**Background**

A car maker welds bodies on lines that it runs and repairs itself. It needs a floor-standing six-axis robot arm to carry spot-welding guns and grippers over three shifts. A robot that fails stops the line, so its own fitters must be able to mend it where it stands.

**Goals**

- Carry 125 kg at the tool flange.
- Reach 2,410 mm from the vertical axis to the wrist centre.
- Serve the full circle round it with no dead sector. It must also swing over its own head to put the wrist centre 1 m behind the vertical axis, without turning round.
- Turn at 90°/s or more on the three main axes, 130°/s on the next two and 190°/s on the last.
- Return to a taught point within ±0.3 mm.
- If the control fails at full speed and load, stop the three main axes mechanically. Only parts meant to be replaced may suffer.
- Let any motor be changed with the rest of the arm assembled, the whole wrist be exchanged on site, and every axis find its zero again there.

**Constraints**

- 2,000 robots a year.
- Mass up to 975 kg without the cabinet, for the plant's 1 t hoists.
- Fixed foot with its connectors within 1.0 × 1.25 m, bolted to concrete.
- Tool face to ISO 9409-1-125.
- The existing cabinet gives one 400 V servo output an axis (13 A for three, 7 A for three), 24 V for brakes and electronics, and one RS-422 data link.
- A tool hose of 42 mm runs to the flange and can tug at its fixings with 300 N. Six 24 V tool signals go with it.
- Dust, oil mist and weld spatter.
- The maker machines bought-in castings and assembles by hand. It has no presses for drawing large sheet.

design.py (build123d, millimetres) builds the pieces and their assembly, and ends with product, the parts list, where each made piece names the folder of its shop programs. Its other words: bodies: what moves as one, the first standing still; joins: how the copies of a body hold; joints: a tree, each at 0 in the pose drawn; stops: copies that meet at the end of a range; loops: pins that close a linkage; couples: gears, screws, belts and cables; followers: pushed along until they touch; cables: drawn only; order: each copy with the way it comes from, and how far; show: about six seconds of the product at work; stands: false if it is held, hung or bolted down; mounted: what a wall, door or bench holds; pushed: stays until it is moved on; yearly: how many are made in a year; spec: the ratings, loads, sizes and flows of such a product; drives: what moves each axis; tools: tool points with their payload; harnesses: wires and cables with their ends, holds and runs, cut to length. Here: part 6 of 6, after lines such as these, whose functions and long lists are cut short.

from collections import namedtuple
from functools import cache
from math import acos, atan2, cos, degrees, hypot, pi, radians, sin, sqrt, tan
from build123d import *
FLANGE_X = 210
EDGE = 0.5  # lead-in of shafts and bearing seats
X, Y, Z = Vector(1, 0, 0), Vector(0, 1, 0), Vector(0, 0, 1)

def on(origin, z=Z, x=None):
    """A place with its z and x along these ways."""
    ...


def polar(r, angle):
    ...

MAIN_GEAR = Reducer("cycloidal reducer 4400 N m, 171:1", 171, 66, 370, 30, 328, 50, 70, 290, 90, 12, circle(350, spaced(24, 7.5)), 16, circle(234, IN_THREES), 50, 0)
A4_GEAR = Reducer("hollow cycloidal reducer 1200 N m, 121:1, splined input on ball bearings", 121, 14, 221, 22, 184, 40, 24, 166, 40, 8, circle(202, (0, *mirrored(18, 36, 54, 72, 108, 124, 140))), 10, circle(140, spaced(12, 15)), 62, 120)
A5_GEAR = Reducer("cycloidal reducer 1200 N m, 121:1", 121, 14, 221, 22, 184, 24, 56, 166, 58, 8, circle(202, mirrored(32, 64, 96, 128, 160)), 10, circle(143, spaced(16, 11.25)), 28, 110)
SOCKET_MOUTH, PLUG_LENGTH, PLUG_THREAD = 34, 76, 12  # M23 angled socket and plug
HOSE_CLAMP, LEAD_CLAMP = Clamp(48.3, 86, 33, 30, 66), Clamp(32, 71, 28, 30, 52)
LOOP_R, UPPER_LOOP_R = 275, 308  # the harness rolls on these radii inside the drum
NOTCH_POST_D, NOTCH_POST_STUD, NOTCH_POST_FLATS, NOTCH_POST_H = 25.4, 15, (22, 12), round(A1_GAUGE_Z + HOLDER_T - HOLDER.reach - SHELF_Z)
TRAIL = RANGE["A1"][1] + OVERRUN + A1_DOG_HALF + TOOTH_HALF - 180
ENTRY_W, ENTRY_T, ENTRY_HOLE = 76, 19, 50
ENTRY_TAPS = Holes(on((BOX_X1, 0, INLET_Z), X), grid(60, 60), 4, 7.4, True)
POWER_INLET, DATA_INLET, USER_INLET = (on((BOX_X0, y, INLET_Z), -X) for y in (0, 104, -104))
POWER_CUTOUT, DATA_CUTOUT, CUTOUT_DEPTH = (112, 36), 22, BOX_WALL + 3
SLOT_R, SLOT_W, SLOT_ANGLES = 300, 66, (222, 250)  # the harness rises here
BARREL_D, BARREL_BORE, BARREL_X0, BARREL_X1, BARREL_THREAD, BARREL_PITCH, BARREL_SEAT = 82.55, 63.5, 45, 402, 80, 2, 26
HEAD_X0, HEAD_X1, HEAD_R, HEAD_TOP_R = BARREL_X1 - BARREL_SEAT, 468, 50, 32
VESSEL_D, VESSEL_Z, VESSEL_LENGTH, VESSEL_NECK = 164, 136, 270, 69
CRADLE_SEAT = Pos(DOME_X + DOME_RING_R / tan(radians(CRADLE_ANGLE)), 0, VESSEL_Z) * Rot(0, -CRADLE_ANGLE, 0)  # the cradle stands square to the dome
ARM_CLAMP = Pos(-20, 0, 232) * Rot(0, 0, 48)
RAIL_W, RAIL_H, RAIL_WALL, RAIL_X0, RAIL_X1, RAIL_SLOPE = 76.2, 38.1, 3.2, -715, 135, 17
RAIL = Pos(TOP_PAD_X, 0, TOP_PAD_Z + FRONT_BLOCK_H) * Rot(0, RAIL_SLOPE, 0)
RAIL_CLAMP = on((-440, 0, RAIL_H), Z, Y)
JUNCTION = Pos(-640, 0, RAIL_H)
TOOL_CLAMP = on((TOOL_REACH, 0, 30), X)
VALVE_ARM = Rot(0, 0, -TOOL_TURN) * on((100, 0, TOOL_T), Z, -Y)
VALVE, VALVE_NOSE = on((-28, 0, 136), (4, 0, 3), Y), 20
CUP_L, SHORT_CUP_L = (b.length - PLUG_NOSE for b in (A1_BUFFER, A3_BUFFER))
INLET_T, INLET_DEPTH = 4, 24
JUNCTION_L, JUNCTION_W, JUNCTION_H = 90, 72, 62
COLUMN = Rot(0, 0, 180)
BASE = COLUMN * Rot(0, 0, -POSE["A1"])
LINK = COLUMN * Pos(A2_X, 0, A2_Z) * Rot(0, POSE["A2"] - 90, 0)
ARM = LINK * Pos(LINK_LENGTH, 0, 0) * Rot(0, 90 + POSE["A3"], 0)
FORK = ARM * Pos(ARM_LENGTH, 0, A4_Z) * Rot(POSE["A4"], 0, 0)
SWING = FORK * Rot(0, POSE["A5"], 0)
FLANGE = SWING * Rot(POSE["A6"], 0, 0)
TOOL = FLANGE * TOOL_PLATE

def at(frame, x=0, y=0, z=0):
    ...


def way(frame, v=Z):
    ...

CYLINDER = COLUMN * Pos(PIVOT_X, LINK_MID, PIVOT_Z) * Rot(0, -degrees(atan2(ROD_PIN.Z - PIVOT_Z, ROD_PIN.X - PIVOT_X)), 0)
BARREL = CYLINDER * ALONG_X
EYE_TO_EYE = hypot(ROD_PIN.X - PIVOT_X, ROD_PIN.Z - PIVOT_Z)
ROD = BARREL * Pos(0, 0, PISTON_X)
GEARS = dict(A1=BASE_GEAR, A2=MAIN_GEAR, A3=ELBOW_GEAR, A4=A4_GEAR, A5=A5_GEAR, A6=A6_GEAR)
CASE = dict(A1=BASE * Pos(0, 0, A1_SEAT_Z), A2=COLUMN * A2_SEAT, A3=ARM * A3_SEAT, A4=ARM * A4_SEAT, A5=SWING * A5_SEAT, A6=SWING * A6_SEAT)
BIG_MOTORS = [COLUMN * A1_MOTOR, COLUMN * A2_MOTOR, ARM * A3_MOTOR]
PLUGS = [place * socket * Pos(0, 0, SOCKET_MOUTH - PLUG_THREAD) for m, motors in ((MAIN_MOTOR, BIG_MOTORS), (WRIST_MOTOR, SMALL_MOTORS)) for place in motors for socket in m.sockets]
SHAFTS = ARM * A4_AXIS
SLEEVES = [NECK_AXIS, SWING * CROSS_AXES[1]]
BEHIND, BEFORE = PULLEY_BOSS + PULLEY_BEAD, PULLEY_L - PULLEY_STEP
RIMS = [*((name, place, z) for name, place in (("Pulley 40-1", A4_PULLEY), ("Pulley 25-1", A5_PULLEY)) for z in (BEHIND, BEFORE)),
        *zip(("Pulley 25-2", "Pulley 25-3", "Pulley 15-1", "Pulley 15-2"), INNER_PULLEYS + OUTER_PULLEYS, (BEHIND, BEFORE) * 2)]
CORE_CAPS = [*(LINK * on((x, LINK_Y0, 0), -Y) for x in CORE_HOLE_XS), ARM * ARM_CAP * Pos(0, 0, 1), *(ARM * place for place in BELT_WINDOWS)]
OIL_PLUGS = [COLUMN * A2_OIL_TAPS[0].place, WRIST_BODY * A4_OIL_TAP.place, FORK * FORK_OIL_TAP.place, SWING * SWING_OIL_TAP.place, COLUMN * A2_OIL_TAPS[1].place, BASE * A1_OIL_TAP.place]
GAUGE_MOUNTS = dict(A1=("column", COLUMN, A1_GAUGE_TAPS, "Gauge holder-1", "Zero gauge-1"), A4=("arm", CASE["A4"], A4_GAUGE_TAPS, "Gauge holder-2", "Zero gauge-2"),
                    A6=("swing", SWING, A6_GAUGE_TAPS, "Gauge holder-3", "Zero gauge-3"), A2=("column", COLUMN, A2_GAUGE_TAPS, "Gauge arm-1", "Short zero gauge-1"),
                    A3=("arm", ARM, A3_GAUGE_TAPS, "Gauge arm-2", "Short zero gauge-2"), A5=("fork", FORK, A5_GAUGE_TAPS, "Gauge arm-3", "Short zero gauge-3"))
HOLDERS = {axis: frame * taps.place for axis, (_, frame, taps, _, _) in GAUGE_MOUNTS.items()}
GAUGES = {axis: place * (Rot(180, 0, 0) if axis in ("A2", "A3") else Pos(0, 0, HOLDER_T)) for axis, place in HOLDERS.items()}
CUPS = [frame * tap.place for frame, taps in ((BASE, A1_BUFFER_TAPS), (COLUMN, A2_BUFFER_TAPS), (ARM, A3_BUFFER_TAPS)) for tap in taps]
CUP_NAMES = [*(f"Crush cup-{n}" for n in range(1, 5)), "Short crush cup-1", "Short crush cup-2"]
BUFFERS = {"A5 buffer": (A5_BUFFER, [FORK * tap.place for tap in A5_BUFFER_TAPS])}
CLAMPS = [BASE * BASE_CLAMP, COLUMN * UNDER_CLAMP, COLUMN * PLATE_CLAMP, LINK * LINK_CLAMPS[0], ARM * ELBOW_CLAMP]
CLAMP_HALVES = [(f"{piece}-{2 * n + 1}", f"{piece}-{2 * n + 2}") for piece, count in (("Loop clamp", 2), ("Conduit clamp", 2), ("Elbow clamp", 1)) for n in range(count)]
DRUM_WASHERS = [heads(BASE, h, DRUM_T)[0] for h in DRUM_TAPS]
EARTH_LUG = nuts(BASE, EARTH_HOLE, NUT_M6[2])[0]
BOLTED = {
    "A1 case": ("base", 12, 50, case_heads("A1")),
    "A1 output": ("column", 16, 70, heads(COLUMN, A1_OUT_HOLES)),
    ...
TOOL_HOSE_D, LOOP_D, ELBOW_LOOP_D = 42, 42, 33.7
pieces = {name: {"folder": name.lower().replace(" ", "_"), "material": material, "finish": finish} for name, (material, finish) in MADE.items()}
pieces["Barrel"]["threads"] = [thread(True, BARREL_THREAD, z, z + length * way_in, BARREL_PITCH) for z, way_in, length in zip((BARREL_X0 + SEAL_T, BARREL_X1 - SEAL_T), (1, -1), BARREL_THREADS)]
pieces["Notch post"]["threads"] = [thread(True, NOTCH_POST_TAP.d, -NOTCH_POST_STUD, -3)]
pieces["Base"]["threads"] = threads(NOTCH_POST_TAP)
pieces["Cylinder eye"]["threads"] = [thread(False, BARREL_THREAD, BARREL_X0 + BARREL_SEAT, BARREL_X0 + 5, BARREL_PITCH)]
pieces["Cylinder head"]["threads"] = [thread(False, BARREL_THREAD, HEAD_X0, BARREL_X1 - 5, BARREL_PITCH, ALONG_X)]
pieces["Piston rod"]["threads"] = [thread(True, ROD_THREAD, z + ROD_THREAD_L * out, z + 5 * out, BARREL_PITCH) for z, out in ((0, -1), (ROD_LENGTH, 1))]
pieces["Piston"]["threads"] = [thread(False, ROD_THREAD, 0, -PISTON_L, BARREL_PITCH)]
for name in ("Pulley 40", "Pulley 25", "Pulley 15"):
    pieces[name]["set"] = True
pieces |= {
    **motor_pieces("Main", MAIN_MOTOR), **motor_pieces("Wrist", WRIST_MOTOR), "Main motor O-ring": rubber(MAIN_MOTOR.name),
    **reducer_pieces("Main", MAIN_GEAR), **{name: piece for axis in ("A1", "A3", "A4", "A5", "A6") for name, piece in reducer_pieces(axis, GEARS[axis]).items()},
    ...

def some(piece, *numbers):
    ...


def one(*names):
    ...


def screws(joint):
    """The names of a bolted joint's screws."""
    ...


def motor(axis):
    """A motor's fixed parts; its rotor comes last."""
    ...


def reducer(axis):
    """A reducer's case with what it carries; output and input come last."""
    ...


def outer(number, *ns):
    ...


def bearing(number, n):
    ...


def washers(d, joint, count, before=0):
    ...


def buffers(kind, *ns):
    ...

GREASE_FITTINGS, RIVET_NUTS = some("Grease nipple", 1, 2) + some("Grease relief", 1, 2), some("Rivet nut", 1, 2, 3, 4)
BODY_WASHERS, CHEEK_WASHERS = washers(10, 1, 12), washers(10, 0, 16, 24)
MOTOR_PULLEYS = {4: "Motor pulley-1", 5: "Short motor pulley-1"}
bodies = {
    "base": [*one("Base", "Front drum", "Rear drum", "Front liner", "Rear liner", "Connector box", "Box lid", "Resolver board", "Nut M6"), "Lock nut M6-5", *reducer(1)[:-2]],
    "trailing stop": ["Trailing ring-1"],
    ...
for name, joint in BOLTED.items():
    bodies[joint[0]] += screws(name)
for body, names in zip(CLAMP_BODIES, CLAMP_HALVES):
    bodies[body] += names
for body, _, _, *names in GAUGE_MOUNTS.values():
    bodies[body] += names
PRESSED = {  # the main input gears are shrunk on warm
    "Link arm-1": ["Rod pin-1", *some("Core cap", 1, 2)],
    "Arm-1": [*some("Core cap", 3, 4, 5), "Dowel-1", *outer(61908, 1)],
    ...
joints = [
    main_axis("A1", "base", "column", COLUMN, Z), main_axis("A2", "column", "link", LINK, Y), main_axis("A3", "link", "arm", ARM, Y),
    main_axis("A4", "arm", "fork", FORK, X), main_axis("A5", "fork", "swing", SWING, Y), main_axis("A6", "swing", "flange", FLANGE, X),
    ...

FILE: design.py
# Each train follows its own axis here; the A5 motor also turns once with each turn of A4, and the A6 motor with each turn of A5
couples = [
    {"follows": "A1 rotor", "drive": "A1", "ratio": 1 - MAIN_GEAR.ratio, "between": [reducer(1)[-1], reducer(1)[-2]], "unit": True},
    *({"follows": follower, "drive": f"A{k}", "ratio": sense * GEARS[f"A{k}"].ratio, "between": [reducer(k)[-1], reducer(k)[-2]], "unit": True}
      for k, follower, sense in ((2, "A2 rotor", -1), (3, "A3 rotor", 1), (4, "A4 shaft", 1), (6, "A6 input", 1))),
    {"follows": "A4 rotor", "drive": "A4 shaft", "between": [MOTOR_PULLEYS[4], "Pulley 40-1"], "belt": "Motor belt-1"},
    {"follows": "A5 input", "drive": "A5", "ratio": A5_GEAR.ratio - 1, "between": [reducer(5)[-1], reducer(5)[0]], "unit": True},
    {"follows": "A5 cross shaft", "drive": "A5 input", "between": some("Pulley 15", 1, 2), "belt": "Wrist belt-2"},
    {"follows": "A5 shaft", "drive": "A5 cross shaft", "ratio": -1, "between": one("A5 bevel pinion", "A5 bevel wheel")},
    {"follows": "A5 rotor", "drive": "A5 shaft", "between": [MOTOR_PULLEYS[5], "Pulley 25-1"], "belt": "Motor belt-2"},
    {"follows": "A6 hand sleeve", "drive": "A6 input", "ratio": -1, "between": ["A6 bevel wheel-2", "A6 bevel pinion-2"]},
    {"follows": "A6 neck sleeve", "drive": "A6 hand sleeve", "between": some("Pulley 25", 2, 3), "belt": "Wrist belt-1"},
    {"follows": "A6 idler", "drive": "A6 neck sleeve", "between": [*outer(62205, 1), "Pulley 25-2"], "belt": "Wrist belt-1"},
    {"follows": "A5 idler", "drive": "A5 cross shaft", "between": [*outer(62205, 2), "Pulley 15-1"], "belt": "Wrist belt-2"},
    {"follows": "A6 rotor", "drive": "A6 neck sleeve", "ratio": 1, "between": one("A6 bevel pinion", "A6 bevel wheel")},
]

# motor torque x ratio x efficiency, within what the reducer bears: N m rated and peak, degrees a second
RATINGS = {1: (3000, 8200, 100), 2: (3000, 8200, 100), 3: (3000, 7750, 100), 4: (1000, 2200, 148), 5: (950, 2100, 150), 6: (600, 1400, 220)}
drives = [{"joint": f"A{k}", "by": [motor(k)[1], motor(k)[-1]], "rated": rated, "peak": peak, "speed": speed, "brake": True, **({"with": "A4"} if k > 4 else {})}
          for k, (rated, peak, speed) in RATINGS.items()]  # the A6 motor turns with A5 as well


# ---------------------------------------------------------------- order of assembly
def put(names, frame=None, v=Z, travel=60):
    step = {"put": [names] if isinstance(names, str) else names}
    return step if frame is None else step | {"from": way(frame, v), "travel": travel}


def lead(names, frame, *moves):
    return put(names) | {"path": [way(frame, Vector(move)) for move in moves]}


def bolt(joint, frame=None, *moves):
    """The screws of a joint; moves: their way in from outside, where they don't come straight."""
    _, _, length, seats = BOLTED[joint]
    return {"put": screws(joint), "path": [way(seats[0], Z * (length + 2)), *(way(frame, Vector(move)) for move in moves)]}


def group(name, *group_steps):
    return {"group": name, "steps": list(group_steps)}


def rimmed(pulley):
    return group(f"rimmed {pulley}", put(pulley), *(put(f"Pulley rim-{n}", place, Z if z == BEFORE else -Z, 10) for n, (name, place, z) in enumerate(RIMS, 1) if name == pulley))


def looped(belt):
    """An endless belt is bent in, and laid over its pulley's rim"""
    return put(belt) | {"in_place": "threaded"}


def gauge(axis):
    holder, cartridge = GAUGE_MOUNTS[axis][3:]
    return [put(holder, HOLDERS[axis], Z, 20), bolt(f"{axis} gauge"), put(cartridge, GAUGES[axis], Z, 35)]


def buffer_pair(kind):
    b, seats = BUFFERS[kind]
    return [put(buffers(kind, n), seat, Z, b.stud + 4) for n, seat in enumerate(seats, 1)]


def cup_pair(axis):
    """Each crush cup is screwed down before its plug goes in."""
    return [step for n in (2 * axis - 1, 2 * axis) for step in (
        put(CUP_NAMES[n - 1], CASE[f"A{axis}"], Z, 120), bolt(f"crush cup {n}", CUPS[n - 1], (0, 0, CUP_L)), put(f"Buffer plug-{n}", CUPS[n - 1], Z, 15))]


def cartridge_group(n):
    """All its press fits are made on the bench."""
    axis = SLEEVES[n - 1]
    return [group(f"sleeve {n}", put(f"Sleeve-{n}"), put(f"Key-{2 * n + 3}", axis, X, 10), put(f"A6 bevel wheel-{n}", axis, -Z, 30), put(f"Cross shaft seal-{n}", axis, -Z, 20)),
            group(f"cartridge {n}", put(f"Cartridge-{n}"), put(f"Cartridge O-ring-{n}", axis, -Z, 50), put(f"Sleeve seal-{n}", axis, Z, 30), put(bearing(6005, 2 * n - 1), axis, -Z, 20),
                  put(bearing(6005, 2 * n), axis, Z, 20), put(f"@sleeve {n}", axis, -Z, 90), put(f"Key-{2 * n + 4}", axis, X, 50), put(f"@rimmed Pulley 25-{n + 1}", axis, Z, 30))]


def cross_bearing(n):
    """The outer bearing of a cross shaft between its two circlips, and the key of its pulley."""
    return [*(put(name, FORK, -Y, 45) for name in (f"Shaft circlip-{n}", bearing(6202, n + 3), f"Bore circlip-{n + 3}")), lead(f"Key-{2 * n + 8}", FORK, (6, 0, 0), (0, -30, 0))]


def geared_motor(k, travel):
    place = BIG_MOTORS[k - 1]
    return [group(f"A{k} motor", put(motor(k)), put(reducer(k)[-1], place, Z, 60)), put(f"@A{k} motor", place, -Z, travel), bolt(f"A{k} motor")]


FROM_ABOVE = BASE, (0, 0, 160)
order = [
    put("Base-1"), put("Oil plug-6", OIL_PLUGS[5], Z, 15), put(reducer(1)[:-1], BASE, Z, 90), bolt("A1 case"),
    *cup_pair(1),
    put("Trailing ring-1", BASE, Z, 140),
    put("Column-1", BASE, Z, 100), bolt("A1 output", COLUMN, (-30, 0, 0), (0, 0, 480)), put("Grease relief-3", COLUMN, Z, 260), *geared_motor(1, 480),
    put(reducer(2)[:-1], CASE["A2"]), bolt("A2 case"), *cup_pair(2), *(put(f"Oil plug-{n}", OIL_PLUGS[n - 1], Z, 15) for n in (1, 5)), *gauge("A1"), *gauge("A2"),
    put("Link arm-1", CASE["A2"], Z, 300), put(washers(16, 0, 12), CASE["A2"], Z, 120), bolt("A2 output"), put(some("Core cap", 1, 2) + GREASE_FITTINGS, CORE_CAPS[0], Z, 20), *geared_motor(2, 420),

    group("rod", put("Piston rod-1"), put("Rod ring-1", ROD, -Z, 40), put("Piston-1", ROD, -Z, 40), put("Guide ring-2", ROD, -Z, 40), put("Piston seal-1", ROD, -Z, 25), put("Guide ring-1", ROD, -Z, 20)),
    group("cylinder head", put("Cylinder head-1"), put("Rod seal-1", BARREL, -Z, 90), put("Rod bush-1", BARREL, -Z, 80), put("Rod wiper-1", BARREL, Z, 10), put("Barrel seal-1", BARREL, -Z, 30),
          put("Filling plug-1", CYLINDER, Z, 15), put("Bursting plug-1", BARREL, Z, 15), put("Pressure gauge-1", BARREL, Z, 15)),
    group("barrel", put("Barrel-1"), put("Barrel lock nut-1", BARREL, -Z, 45)),
    group("lined cradle", put("Accumulator cradle-1"), put("Cradle lining-1", CYLINDER * CRADLE_SEAT, X, 20)),
    group("padded guard", put("Accumulator guard-1"), put("Guard pad-1", CYLINDER, -Z, 15)),
    group("counterbalance", put("Cylinder eye-1"), put("Eye bush-1", CYLINDER, Y, 80), put("Breather-1", BARREL, -Z, 90), put("@barrel", BARREL, Z, 30),
          put("@rod", BARREL, Z, 320), put("@cylinder head", BARREL, Z, 230), put("Rod end-1", BARREL, Z, 40), put("Accumulator-1", BARREL, -Z, 25),
          put("@lined cradle", CYLINDER, -X, 120), put("@padded guard", CYLINDER, Z, 185), bolt("accumulator guard"), put(washers(6, 0, 2), CYLINDER, Z, 10), bolt("accumulator cradle")),
    put("Pivot pin-1", COLUMN, -Y, 75), put("Pivot washer-1", COLUMN, Y, 10), bolt("pivot pin"),
    put("@counterbalance", COLUMN, -Y, 300) | {"turn": {"at": at(CYLINDER), "axis": way(COLUMN, Y), "angle": 10}},
    put("Pivot washer-2", COLUMN, -Y, 10), bolt("cylinder eye"), put("Rod pin-1", COLUMN, -Y, 120), put("Pin circlip-1", COLUMN, Y, 10),

    # The arm's two pulleys get their bearings on the bench. Each tube is backed at its open front end while its pulley is pressed on;
    # a sleeve through the A6 motor's bore backs each bearing's inner ring while the next shaft is pressed into it
    *map(rimmed, dict.fromkeys(name for name, _, _ in RIMS)),
    group("A4 tube pulley", put("@rimmed Pulley 40-1"), put(bearing(6005, 5), ARM, -X, 20), put("Circlip 47-1", ARM, -X, 10)),
    group("A5 tube pulley", put("@rimmed Pulley 25-1"), put(bearing(6202, 3), ARM, -X, 20), put("Bore circlip-3", ARM, -X, 10)),
    group("wrist body", put("Wrist body-1"), put("Tube seal-1", SHAFTS, -Z, 25), put(bearing(61908, 2), SHAFTS, -Z, 15), put("Diamond pin-1", SHAFTS, Z, 15), put("Oil plug-2", OIL_PLUGS[1], Z, 15)),
    group("arm", put("Arm-1"), put("Dowel-1", ARM, X, 15), put(bearing(61908, 1), ARM, -X, 140), put("Circlip 62-1", ARM, -X, 130),
          put("A4 tube-1", ARM, X, 660), lead("Key-1", ARM, (0, 6, 0), (-130, 0, 0)), put("@A4 tube pulley", ARM, -X, 130),
          put("@wrist body", ARM, X, 110), put(BODY_WASHERS, ARM, X, 130), bolt("wrist body"),
          put("A5 tube-1", ARM, X, 820), lead("Key-2", ARM, (0, 4, 0), (-100, 0, 0)),
          looped("Motor belt-1"), put("@A5 tube pulley", ARM, -X, 100), looped("Motor belt-2"),
          put("A6 shaft-1", ARM, X, 850), put("Coupling-1", ARM, -X, 70),
          put([*reducer(3)[:-1], "A3 input seal-1"], CASE["A3"], Z, 130), bolt("A3 case"), *cup_pair(3), *gauge("A3"), put("Core cap-3", ARM, Y, 20)),
    put("@arm", ARM, Y, 200), put(washers(16, 1, 12), ARM, -Y, 120), bolt("A3 output"), *geared_motor(3, 300),

    *cartridge_group(1), *cartridge_group(2),
    group("neck cross shaft", put("Cross shaft-1"), put("Key-9", FORK, X, 10)),
    group("hand cross shaft", put("Cross shaft-2"), put("Key-11", FORK, X, 10), put("A5 input gear-1", FORK, Y, 40)),
    group("hand drive", put("@hand cross shaft"), put("@cartridge 2", FORK, -Y, 150), *cross_bearing(2)),
    group("stub shaft", put("Stub shaft-1"), put(bearing(6002, 1), ARM, -X, 60), put(bearing(6002, 2), ARM, X, 40)),
    group("neck plate", put("Neck plate-1"), put(bearing(61908, 3), ARM, X, 20), put("Circlip 62-2", ARM, X, 10)),
    group("wrist inputs", put("Quill-1"), put(bearing(61808, 1), ARM, -X, 45), put("@neck plate", ARM, X, 45), lead("Key-3", ARM, (0, 4, 0), (25, 0, 0)), put("A5 bevel pinion-1", ARM, X, 25),
          put("Stub seal-1", ARM, X, 95), put("@stub shaft", ARM, X, 130), put("Circlip 32-1", ARM, X, 30), lead("Key-4", ARM, (0, 4, 0), (25, 0, 0)), put("A6 bevel pinion-1", ARM, X, 30),
          put("Spline muff-1", ARM, -X, 55)),
    group("A4 reducer", put([*reducer(4), "A4 input O-ring-1"]), put("Quill seal-1", ARM, X, 105)),
    group("pinion shaft", put("Pinion shaft-1"), put(bearing(6202, 2), SWING, X, 70), put(bearing(6202, 6), SWING, -X, 40), put(some("Key", 13, 14), SWING, Y, 10)),
    group("seal rim", put("Seal rim-1"), put("Flange seal-1", SWING, -X, 15)),
    group("hand", put("Swing housing-1"), put("Support seal-1", SWING, -Y, 30), put(bearing(61912, 1), SWING, -Y, 20), put("@pinion shaft", SWING, X, 180), put("Bore circlip-2", SWING, X, 130),
          lead("A6 bevel pinion-2", SWING, (-26, 0, 0), (0, 120, 0)), put(reducer(6), SWING, X, 80), bolt("A6 case"), put("Tool flange-1", SWING, X, 20), bolt("A6 output"),
          put("Flange lid-1", SWING, X, 15), put("@seal rim", SWING, X, 40), put(reducer(5)[:-1], SWING, Y, 80), bolt("A5 case"), put("Oil plug-4", OIL_PLUGS[3], Z, 15), *gauge("A6")),
    *(group(f"idler {n}", put(f"Idler eccentric-{n}"), put(bearing(62205, n), FORK, -Y, 20)) for n in (1, 2)),
    group("A5 cap", put("A5 cap-1"), put(bearing(6202, 7), FORK, -Y, 15)),
    group("A5 gauge", put("Gauge arm-3"), put("Short zero gauge-3", GAUGES["A5"], Z, 35)),
    # the bearing cap goes on last: a pin through its bore backs the neck's cross shaft while bearing and pulley go on
    group("wrist", put("Wrist fork-1"), *buffer_pair("A5 buffer"), lead("A5 bevel wheel-1", FORK, (0, -42, 0), (-125, 0, 0)), put("@neck cross shaft", FORK, Y, 260), put(bearing(6202, 1), FORK, Y, 40),
          put("Bore circlip-1", FORK, Y, 30), put("@cartridge 1", FORK, -Y, 150), bolt("cartridge 1", FORK, (0, -45, 0)), *cross_bearing(1),
          put("@hand", FORK, X, 260), put("@A5 cap", FORK, Y, 45), put("Dowel-2", FORK, Y, 50), put(CHEEK_WASHERS, FORK, Y, 20), bolt("A5 output"),
          put("@hand drive", FORK, -Y, 280), bolt("cartridge 2", FORK, (0, -45, 0)),
          looped("Wrist belt-1"), *(put(name, FORK, -Y) for name in ("@idler 1", "@rimmed Pulley 15-1", "Wrist belt-2", "@rimmed Pulley 15-2", "@idler 2")), bolt("idlers"),
          put("Bearing cap-1", FORK, Y, 15), put("Cover gasket-1", FORK, -Y, 30), put("Belt cover-1", FORK, -Y, 30), bolt("belt cover"),
          put("@wrist inputs", FORK, -X), put("@A4 reducer", FORK, -X, 130), bolt("A4 output"), put("Oil plug-3", OIL_PLUGS[2], Z, 15), put("@A5 gauge", FORK, X, 140), bolt("A5 gauge")),

    # as the wrist slides on, each shaft is turned by hand through the motors' bores until its spline enters
    put("@wrist", ARM, X, 130),
    *(lead(name, CASE["A4"], (0, 0, 37), (x, y, 0)) for name, (x, y) in zip(screws("A4 case"), A4_GEAR.case_points)), *gauge("A4"),

    # through its window each belt is held open for its motor's pulley, and then measured
    put(some("Tension cam", 1, 2), ARM, -X, 20), bolt("tension cams"),
    put(motor(6), ARM, -X), put(washers(10, 2, 4), ARM, -X, 180), bolt("A6 motor"), put("Blanking screw-1", ARM, -Y, 15),
    *(step for k in (4, 5) for step in (group(f"A{k} motor", put(motor(k)), put(MOTOR_PULLEYS[k], ARM, X, 40), bolt(f"A{k} pulley", ARM, (60, 0, 0))),
                                        put(f"@A{k} motor", ARM, -X, 140), put(washers(10, k - 4, 4), ARM, -X, 180), bolt(f"A{k} motor"))),
    put(some("Core cap", 4, 5), ARM, -Y, 20),

    put("Elbow bracket-1", ARM, -Y, 20), bolt("elbow bracket"),
    *(put(lower, place, Z, 20) for (lower, _), place in zip(CLAMP_HALVES, CLAMPS)), put("Lead clamp-1", ARM, Z, 20),
    *(put(f"Motor plug-{n}") | {"path": [way(place, Z * 14), *[[0, 0, 400]] * (n <= 2)]} for n, place in enumerate(PLUGS, 1)),
    *(step for n, place in enumerate(CLAMPS, 1) for step in (put(CLAMP_HALVES[n - 1][1], place, Z, 30), bolt(f"clamp {n}"))),
    put(some("Lock nut M6", 1, 2), CLAMPS[4], -Z, 12), put("Lead clamp-2", ARM, Z, 30), bolt("lead clamp"),
    put("Motor guard-1", COLUMN, Z, 150), bolt("plug guard"),
    group("rail", put("Hose rail-1"), put(RIVET_NUTS, ARM * RAIL, Z, 15)),
    put(one("Front rail block", "Rear rail block"), ARM, Z, 20), bolt("rail blocks"), put("@rail", ARM * RAIL, Z, 20), bolt("rail", ARM * RAIL, (0, 0, RAIL_H)),
    put(["Junction box-1", "Rail clamp-1"], ARM * RAIL, Z, 20), bolt("junction box"), put("Rail clamp-2", ARM * RAIL, Z, 30), bolt("rail clamp"),
    *(step for half, out, travel in (("Front", X, 460), ("Rear", -X, 620))
      for step in (group(f"lined {half} drum", put(f"{half} drum-1"), put(f"{half} liner-1", BASE, -out, 380)), put(f"@lined {half} drum", BASE, out, travel))),
    *(step for k, place in enumerate(DRUM_WASHERS) for step in (put(f"Contact washer-{k + 1}", place, Z, 10), bolt(f"drum {k}"))), lead("Notch post-1", BASE, (0, 0, NOTCH_POST_STUD + EDGE), (-80, 80, 0)),
    group("connector box", put("Connector box-1"), bolt("earth stud"), put("Nut M6-1", BASE, Z, 160), put(some("Spacer", *range(1, 7)), BASE, Z, 160), put("Resolver board-1", BASE, Z, 160),
          bolt("board", *FROM_ABOVE), put(["Power inlet-1", *some("Signal inlet", 1, 2)], BASE, -X, 30), bolt("power inlet"), bolt("signal inlets"), lead("Lock nut M6-5", BASE, (0, 0, 30), (50, 0, 0), (0, 0, 140)),
          put("Cable entry-1", BASE, X, 20), bolt("cable entry")),
    put("@connector box", BASE, -X, 100), bolt("box", *FROM_ABOVE), put("Box gasket-1", BASE, Z, 20), put("Box lid-1", BASE, Z, 20), bolt("box lid"),
    put("Tool plate-1", TOOL, Z, 15), bolt("tool plate"), put("Tool clamp-1", TOOL, X, 20), put("Tool clamp-2", TOOL, X, 30), bolt("tool clamp"), put(some("Lock nut M6", 3, 4), TOOL, -X, 12),
    group("nozzle", put("Valve arm-1"), put("Air nozzle-1", TOOL * VALVE_ARM * VALVE, Z, 25), put("Nozzle nut-1", TOOL * VALVE_ARM * VALVE, -Z, 20)), put("@nozzle", FLANGE, Y, 80), bolt("valve arm"),
]


# The controller stands in a cabinet of its own, with the stop circuit that cuts all drives and drops the brakes. It supplies:
#   400 V, three phases, from one servo driver an axis: 13 A for A1 to A3, 7 A for A4 to A6 -> power inlet -> motor cables
#   24 V, 1 A a brake, from its brake outputs -> power inlet -> the pair in each motor cable
#   24 V, 0.5 A, and RS-422 -> first signal inlet -> resolver board -> resolver cables (resolver and thermistor of each motor)
#   24 V, 1 A, and six tool signals -> second signal inlet -> distributor on the hose rail
DATA_NETS = ("+24V", "GND", "TX_P", "TX_N", "RX_P", "RX_N")
COLOURS = ("white", "brown", "green", "yellow", "grey", "pink", "blue", "red", "black")  # DIN 47100


def resolver_nets(axis):
    """Four twisted pairs, and the drain wire of their screen."""
    return *(f"{winding}{axis}_{end}" for winding in ("EXC", "SIN", "COS") for end in "PN"), f"TEMP{axis}", "GND", "SCREEN"


def signal_cable(start, end, nets, amps):
    return {"kind": f"{len(nets)}x0.25 screened robot cable, twisted pairs", "from": start, "to": end, "cores": [[net, str(n), str(n), colour, amps] for n, (net, colour) in enumerate(zip(nets, COLOURS), 1)]}


def motor_cable(axis):
    section, amps = (4, 13) if axis <= 3 else (1.5, 7)
    cores = ((f"U{axis}", "brown", amps), (f"V{axis}", "black", amps), ("PE", "green-yellow", 0), (f"BRAKE{axis}+", "red 1 mm2", 1), (f"BRAKE{axis}-", "blue 1 mm2", 1), (f"W{axis}", "grey", amps))
    return {"kind": f"4x{section}+2x1 screened robot cable", "from": "power", "to": f"M{axis}",
            "cores": [[net, str(6 * (axis - 1) + n), str(n), colour, load] for n, (net, colour, load) in enumerate(cores, 1)]}


def cable_end(copy, by, place, z, **more):
    return {"on": copy, "by": by, "at": at(place, z=z), "out": way(place), "row": way(place, X), **more}


def clamped(copy, place, clamp=HOSE_CLAMP):
    return {"by": copy, "at": at(place, z=clamp.half), "along": way(place, Y)}


def breakout(frame, point, along):
    return {"at": at(frame, *point), "along": way(frame, Vector(along).normalized())}


def via(frame, *points):
    return [at(frame, *p) for p in points]


def round_a1(frame, *stations, r=LOOP_R):
    return [at(frame, *polar(r, angle), z) for angle, z in stations]


harnesses = [
    {"name": "Cable set", "after": "Motor plug-12",
     "ends": {"power": cable_end("Power inlet-1", "screw", BASE * POWER_INLET * Rot(180, 0, 0), INLET_DEPTH, pitch=2.8),  # crimped contacts in four rows
              "user": cable_end("Signal inlet-2", "solder", BASE * USER_INLET * Rot(180, 0, 0), INLET_DEPTH, pitch=2),
              "tool": cable_end("Junction box-1", "M12 8", ARM * RAIL * JUNCTION * on((0, 0, JUNCTION_H / 2), -X), JUNCTION_L / 2),
              **{f"J{k}": {"board": "Resolver board-1", "ref": f"J{k}", "keyed": "numbered sleeves, leads cut to reach"} for k in range(1, 7)},
              **{f"{kind}{k}": cable_end(motor(k)[0], "M23", PLUGS[n - 1], PLUG_LENGTH, drawn=f"Motor plug-{n}", keyed="power and signal inserts differ")
                 for k in range(1, 7) for kind, n in (("M", 2 * k - 1), ("R", 2 * k))}},
     "holds": {**{name: clamped(upper, place) for name, (_, upper), place in zip(("deck", "under", "plate", "link", "elbow"), CLAMP_HALVES, CLAMPS)},
               "back": clamped("Lead clamp-2", ARM * ARM_CLAMP, LEAD_CLAMP),
               "box": {"by": "Cable entry-1", "at": at(BASE * ENTRY_TAPS.place, z=ENTRY_T / 2), "along": way(BASE, X), "after": "@connector box"},
               "split": breakout(COLUMN, (*polar(UPPER_LOOP_R, 142), 465), (-3, -4, 0))},
     "runs": [{"via": ["power", 250, "box"], "cover": "ties"}, ["user", 285, "box"], *([f"J{k}", length, "box"] for k, length in enumerate((180, 160, 150, 150, 160, 180), 1)),
              {"via": ["box", 330, *round_a1(BASE, (160, 190)), "deck"], "cover": "ties"},
              {"via": ["deck", 1900, *round_a1(BASE, (95, 150), (55, 150)), *round_a1(BASE, (15, 150), (-20, 150), (-51, 155), (-72, 220), (-77, 310), (-72, 390), r=246),
                       *round_a1(BASE, (-51, 450), (-20, 462), (15, 467), (55, 467), r=280), "under"], "cover": "braid"},
              {"via": ["under", 92, "split"], "cover": "ties"},
              *(["split", length, *via(COLUMN, (x, -25, 530), (x + 20, -80, z)), name] for name, length, x, z in (("M1", 615, -275, 665), ("R1", 665, -282, 710))),
              *(["split", length, *via(COLUMN, (-275, 10, 530), (-225, 10, z - 30), (-130, 120, z), (0, 165, z), (146, 160, z), (260, y, z - 20)), name]
                for name, length, y, z in (("M2", 1210, 205, 708), ("R2", 1130, 250, 692))),
              {"via": ["split", 750, *round_a1(COLUMN, (175, 435), (205, 455)), at(COLUMN, *polar(SLOT_R, 236), 525), "plate", 950, *via(COLUMN, (270, -365, 660), (330, -370, 900)), "link"],
               "cover": "conduit 37"},
              {"via": ["link", 1060, *via(LINK, (700, -410, 0), (850, -500, -40), (840, -530, -180)), "elbow"], "cover": "spiral"},
              {"via": ["elbow", 820, *via(ARM, (400, -280, 85), (410, -195, 145), (320, -135, 205), (150, -110, 250)), "back"], "cover": "braid"},
              *(["back", length, *via(ARM, (-130, 120, 250), (-215, y, 150)), name] for name, length, y in (("M3", 485, 210), ("R3", 505, 255))),
              ["back", 325, "M4"], ["back", 365, "R4"],
              *(["back", length, *via(ARM, (-100, y - 20, 225), (-125, y, 100), (-175, y, -60)), name] for name, length, y in (("M5", 600, 130), ("R5", 675, 150))),
              *(["back", length, *via(ARM, (-115, y - 20, 225), (-170, y, 110)), name] for name, length, y in (("M6", 435, 130), ("R6", 510, 150))),
              ["back", 1080, *via(ARM, (-150, 100, 280), (-380, 125, 285), (-560, 90, 270), (-612, 50, 360), (-547, 15, 480)), "tool"]],
     "cables": [*map(motor_cable, range(1, 7)), *(signal_cable(f"J{k}", f"R{k}", resolver_nets(k), 0.05) for k in range(1, 7)),
                signal_cable("user", "tool", ("TOOL+24V", "TOOL0V", *(f"IO{k}" for k in range(1, 7))), 1)]},
    {"name": "Data lead", "after": "Signal inlet-1",
     "ends": {"data": cable_end("Signal inlet-1", "solder", BASE * DATA_INLET * Rot(180, 0, 0), INLET_DEPTH, pitch=2), "J7": {"board": "Resolver board-1", "ref": "J7"}},
     "runs": [["data", 135, "J7"]], "cables": [signal_cable("data", "J7", DATA_NETS, 0.5)]},
    {"name": "Earth lead", "after": "Power inlet-1",  # the box lies on the base's bare shelf, its lid's screws on bare seats; column and arm are earthed through their motors
     "ends": {"frame": cable_end("Power inlet-1", "ferrule", BASE * POWER_INLET * on((0, 0, 5 - INLET_DEPTH), -X), POWER_CUTOUT[0] / 2 - 0.5),
              "stud": {"on": screws("earth stud")[0], "by": "ring M6", "at": at(EARTH_LUG), "out": way(BASE, Y), "row": way(EARTH_LUG)}},
     "runs": [["frame", 120, "stud"]], "wires": [["PE", "frame.1", "stud.1", "4 mm2 green-yellow"]]},
]

# The tool's protective hose hangs on the motor side of the arm, and is dressed for a program that keeps A4 and A6 within a quarter turn.
# The signal lead and the nozzle's air line that run in it come with the tool and are left off
HOSE_START, HOSE_END = ARM * RAIL * RAIL_CLAMP * Pos(0, 0, LEAD_CLAMP.half), TOOL * TOOL_CLAMP * Pos(0, 0, HOSE_CLAMP.half)
HOSE_WAY = (((131, 95, 341), (4, 2, -2)), ((290, 170, 122), (1, 0, -2)), ((461, 170, -63), (3, 0, -1)), ((775, 180, -64), (5, 0, 1)))
cables = [{"d": TOOL_HOSE_D, "finish": "black rubber",
           "through": [["arm", at(HOSE_START, y=RAIL_CLAMP.position.X - JUNCTION.position.X - JUNCTION_L / 2), way(HOSE_START, -Y)], ["arm", at(HOSE_START, y=-15), way(HOSE_START, -Y)],
                       *(["arm", at(ARM, *point), way(ARM, Vector(along).normalized())] for point, along in HOSE_WAY),
                       ["fork", at(FORK, 0, 190, -82), way(FORK, Vector(3, 0, -1).normalized())],
                       *(["flange", at(HOSE_END, y=y), way(HOSE_END, Y)] for y in (-15, 35))]}]

product = {
    "name": "Six-axis industrial robot, 125 kg",
    "yearly": 2000,
    "pieces": pieces,
    "bodies": bodies,
    "joins": [[piece, host, "press"] for host, held in PRESSED.items() for piece in held] + [["Coupling-1", shaft, "clamp"] for shaft in ("A6 shaft-1", motor(6)[-1])]
             + [[*buffers(kind, n), "glue"] for kind in BUFFERS for n in (1, 2)]  # bonded by their maker
             + [[*one(f"{half} liner", f"{half} drum"), "glue"] for half in ("Front", "Rear")]
             + [one("Cradle lining", "Accumulator cradle") + ["glue"], one("Guard pad", "Accumulator guard") + ["glue"]]  # contact adhesive, and the pad's own film; both are only pressed
             + [["Spline muff-1", "Stub shaft-1", "glue"]],  # retaining compound
    "joints": joints,
    "loops": [{"between": ["rod", "link"], "at": at(BARREL, z=EYE_TO_EYE), "axis": way(LINK, Y)}],
    "couples": couples,
    "followers": [{"joint": "trailing stop", "between": ["Trailing ring-1", "Column-1"], "pushed": True}],
    "stops": [{"joint": "trailing stop", "at": sense * TRAIL, "between": ["Trailing ring-1", f"Buffer plug-{n}"]} for n, sense in ((1, 1), (2, -1))],
    "drives": drives,
    "tools": [{"on": "Tool flange-1", "at": at(FLANGE, FLANGE_X), "payload_kg": 125}],
    "order": order,
    "harnesses": harnesses,
    "cables": cables,
    "show": [
        {"move": {"A1": 55, "A2": 70, "A3": -55, "A5": -35}, "seconds": 1.5},
        {"move": {"A1": 30, "A2": 85, "A3": -65, "A4": 45, "A5": -50, "A6": -60}, "seconds": 1},
        {"move": {"A1": -45, "A2": 50, "A3": -70, "A4": 0, "A5": -90, "A6": 0}, "seconds": 1.3},
        {"move": {"A1": -25, "A2": 75, "A3": -50, "A4": -45, "A5": -40, "A6": 60}, "seconds": 1},
        {"move": {f"A{k}": 0 for k in range(1, 7)}, "seconds": 1.4},
    ],
    "stands": False,
    "mounted": ["Base-1"],
    "spec": {"grams": 975000, "flows": [{"of": "oil", "bar": 110, "in": at(CYLINDER, BARREL_X1 + 8, 0, 24), "out": at(CYLINDER, HEAD_X0 + 24, 0, VESSEL_Z)}]},
}
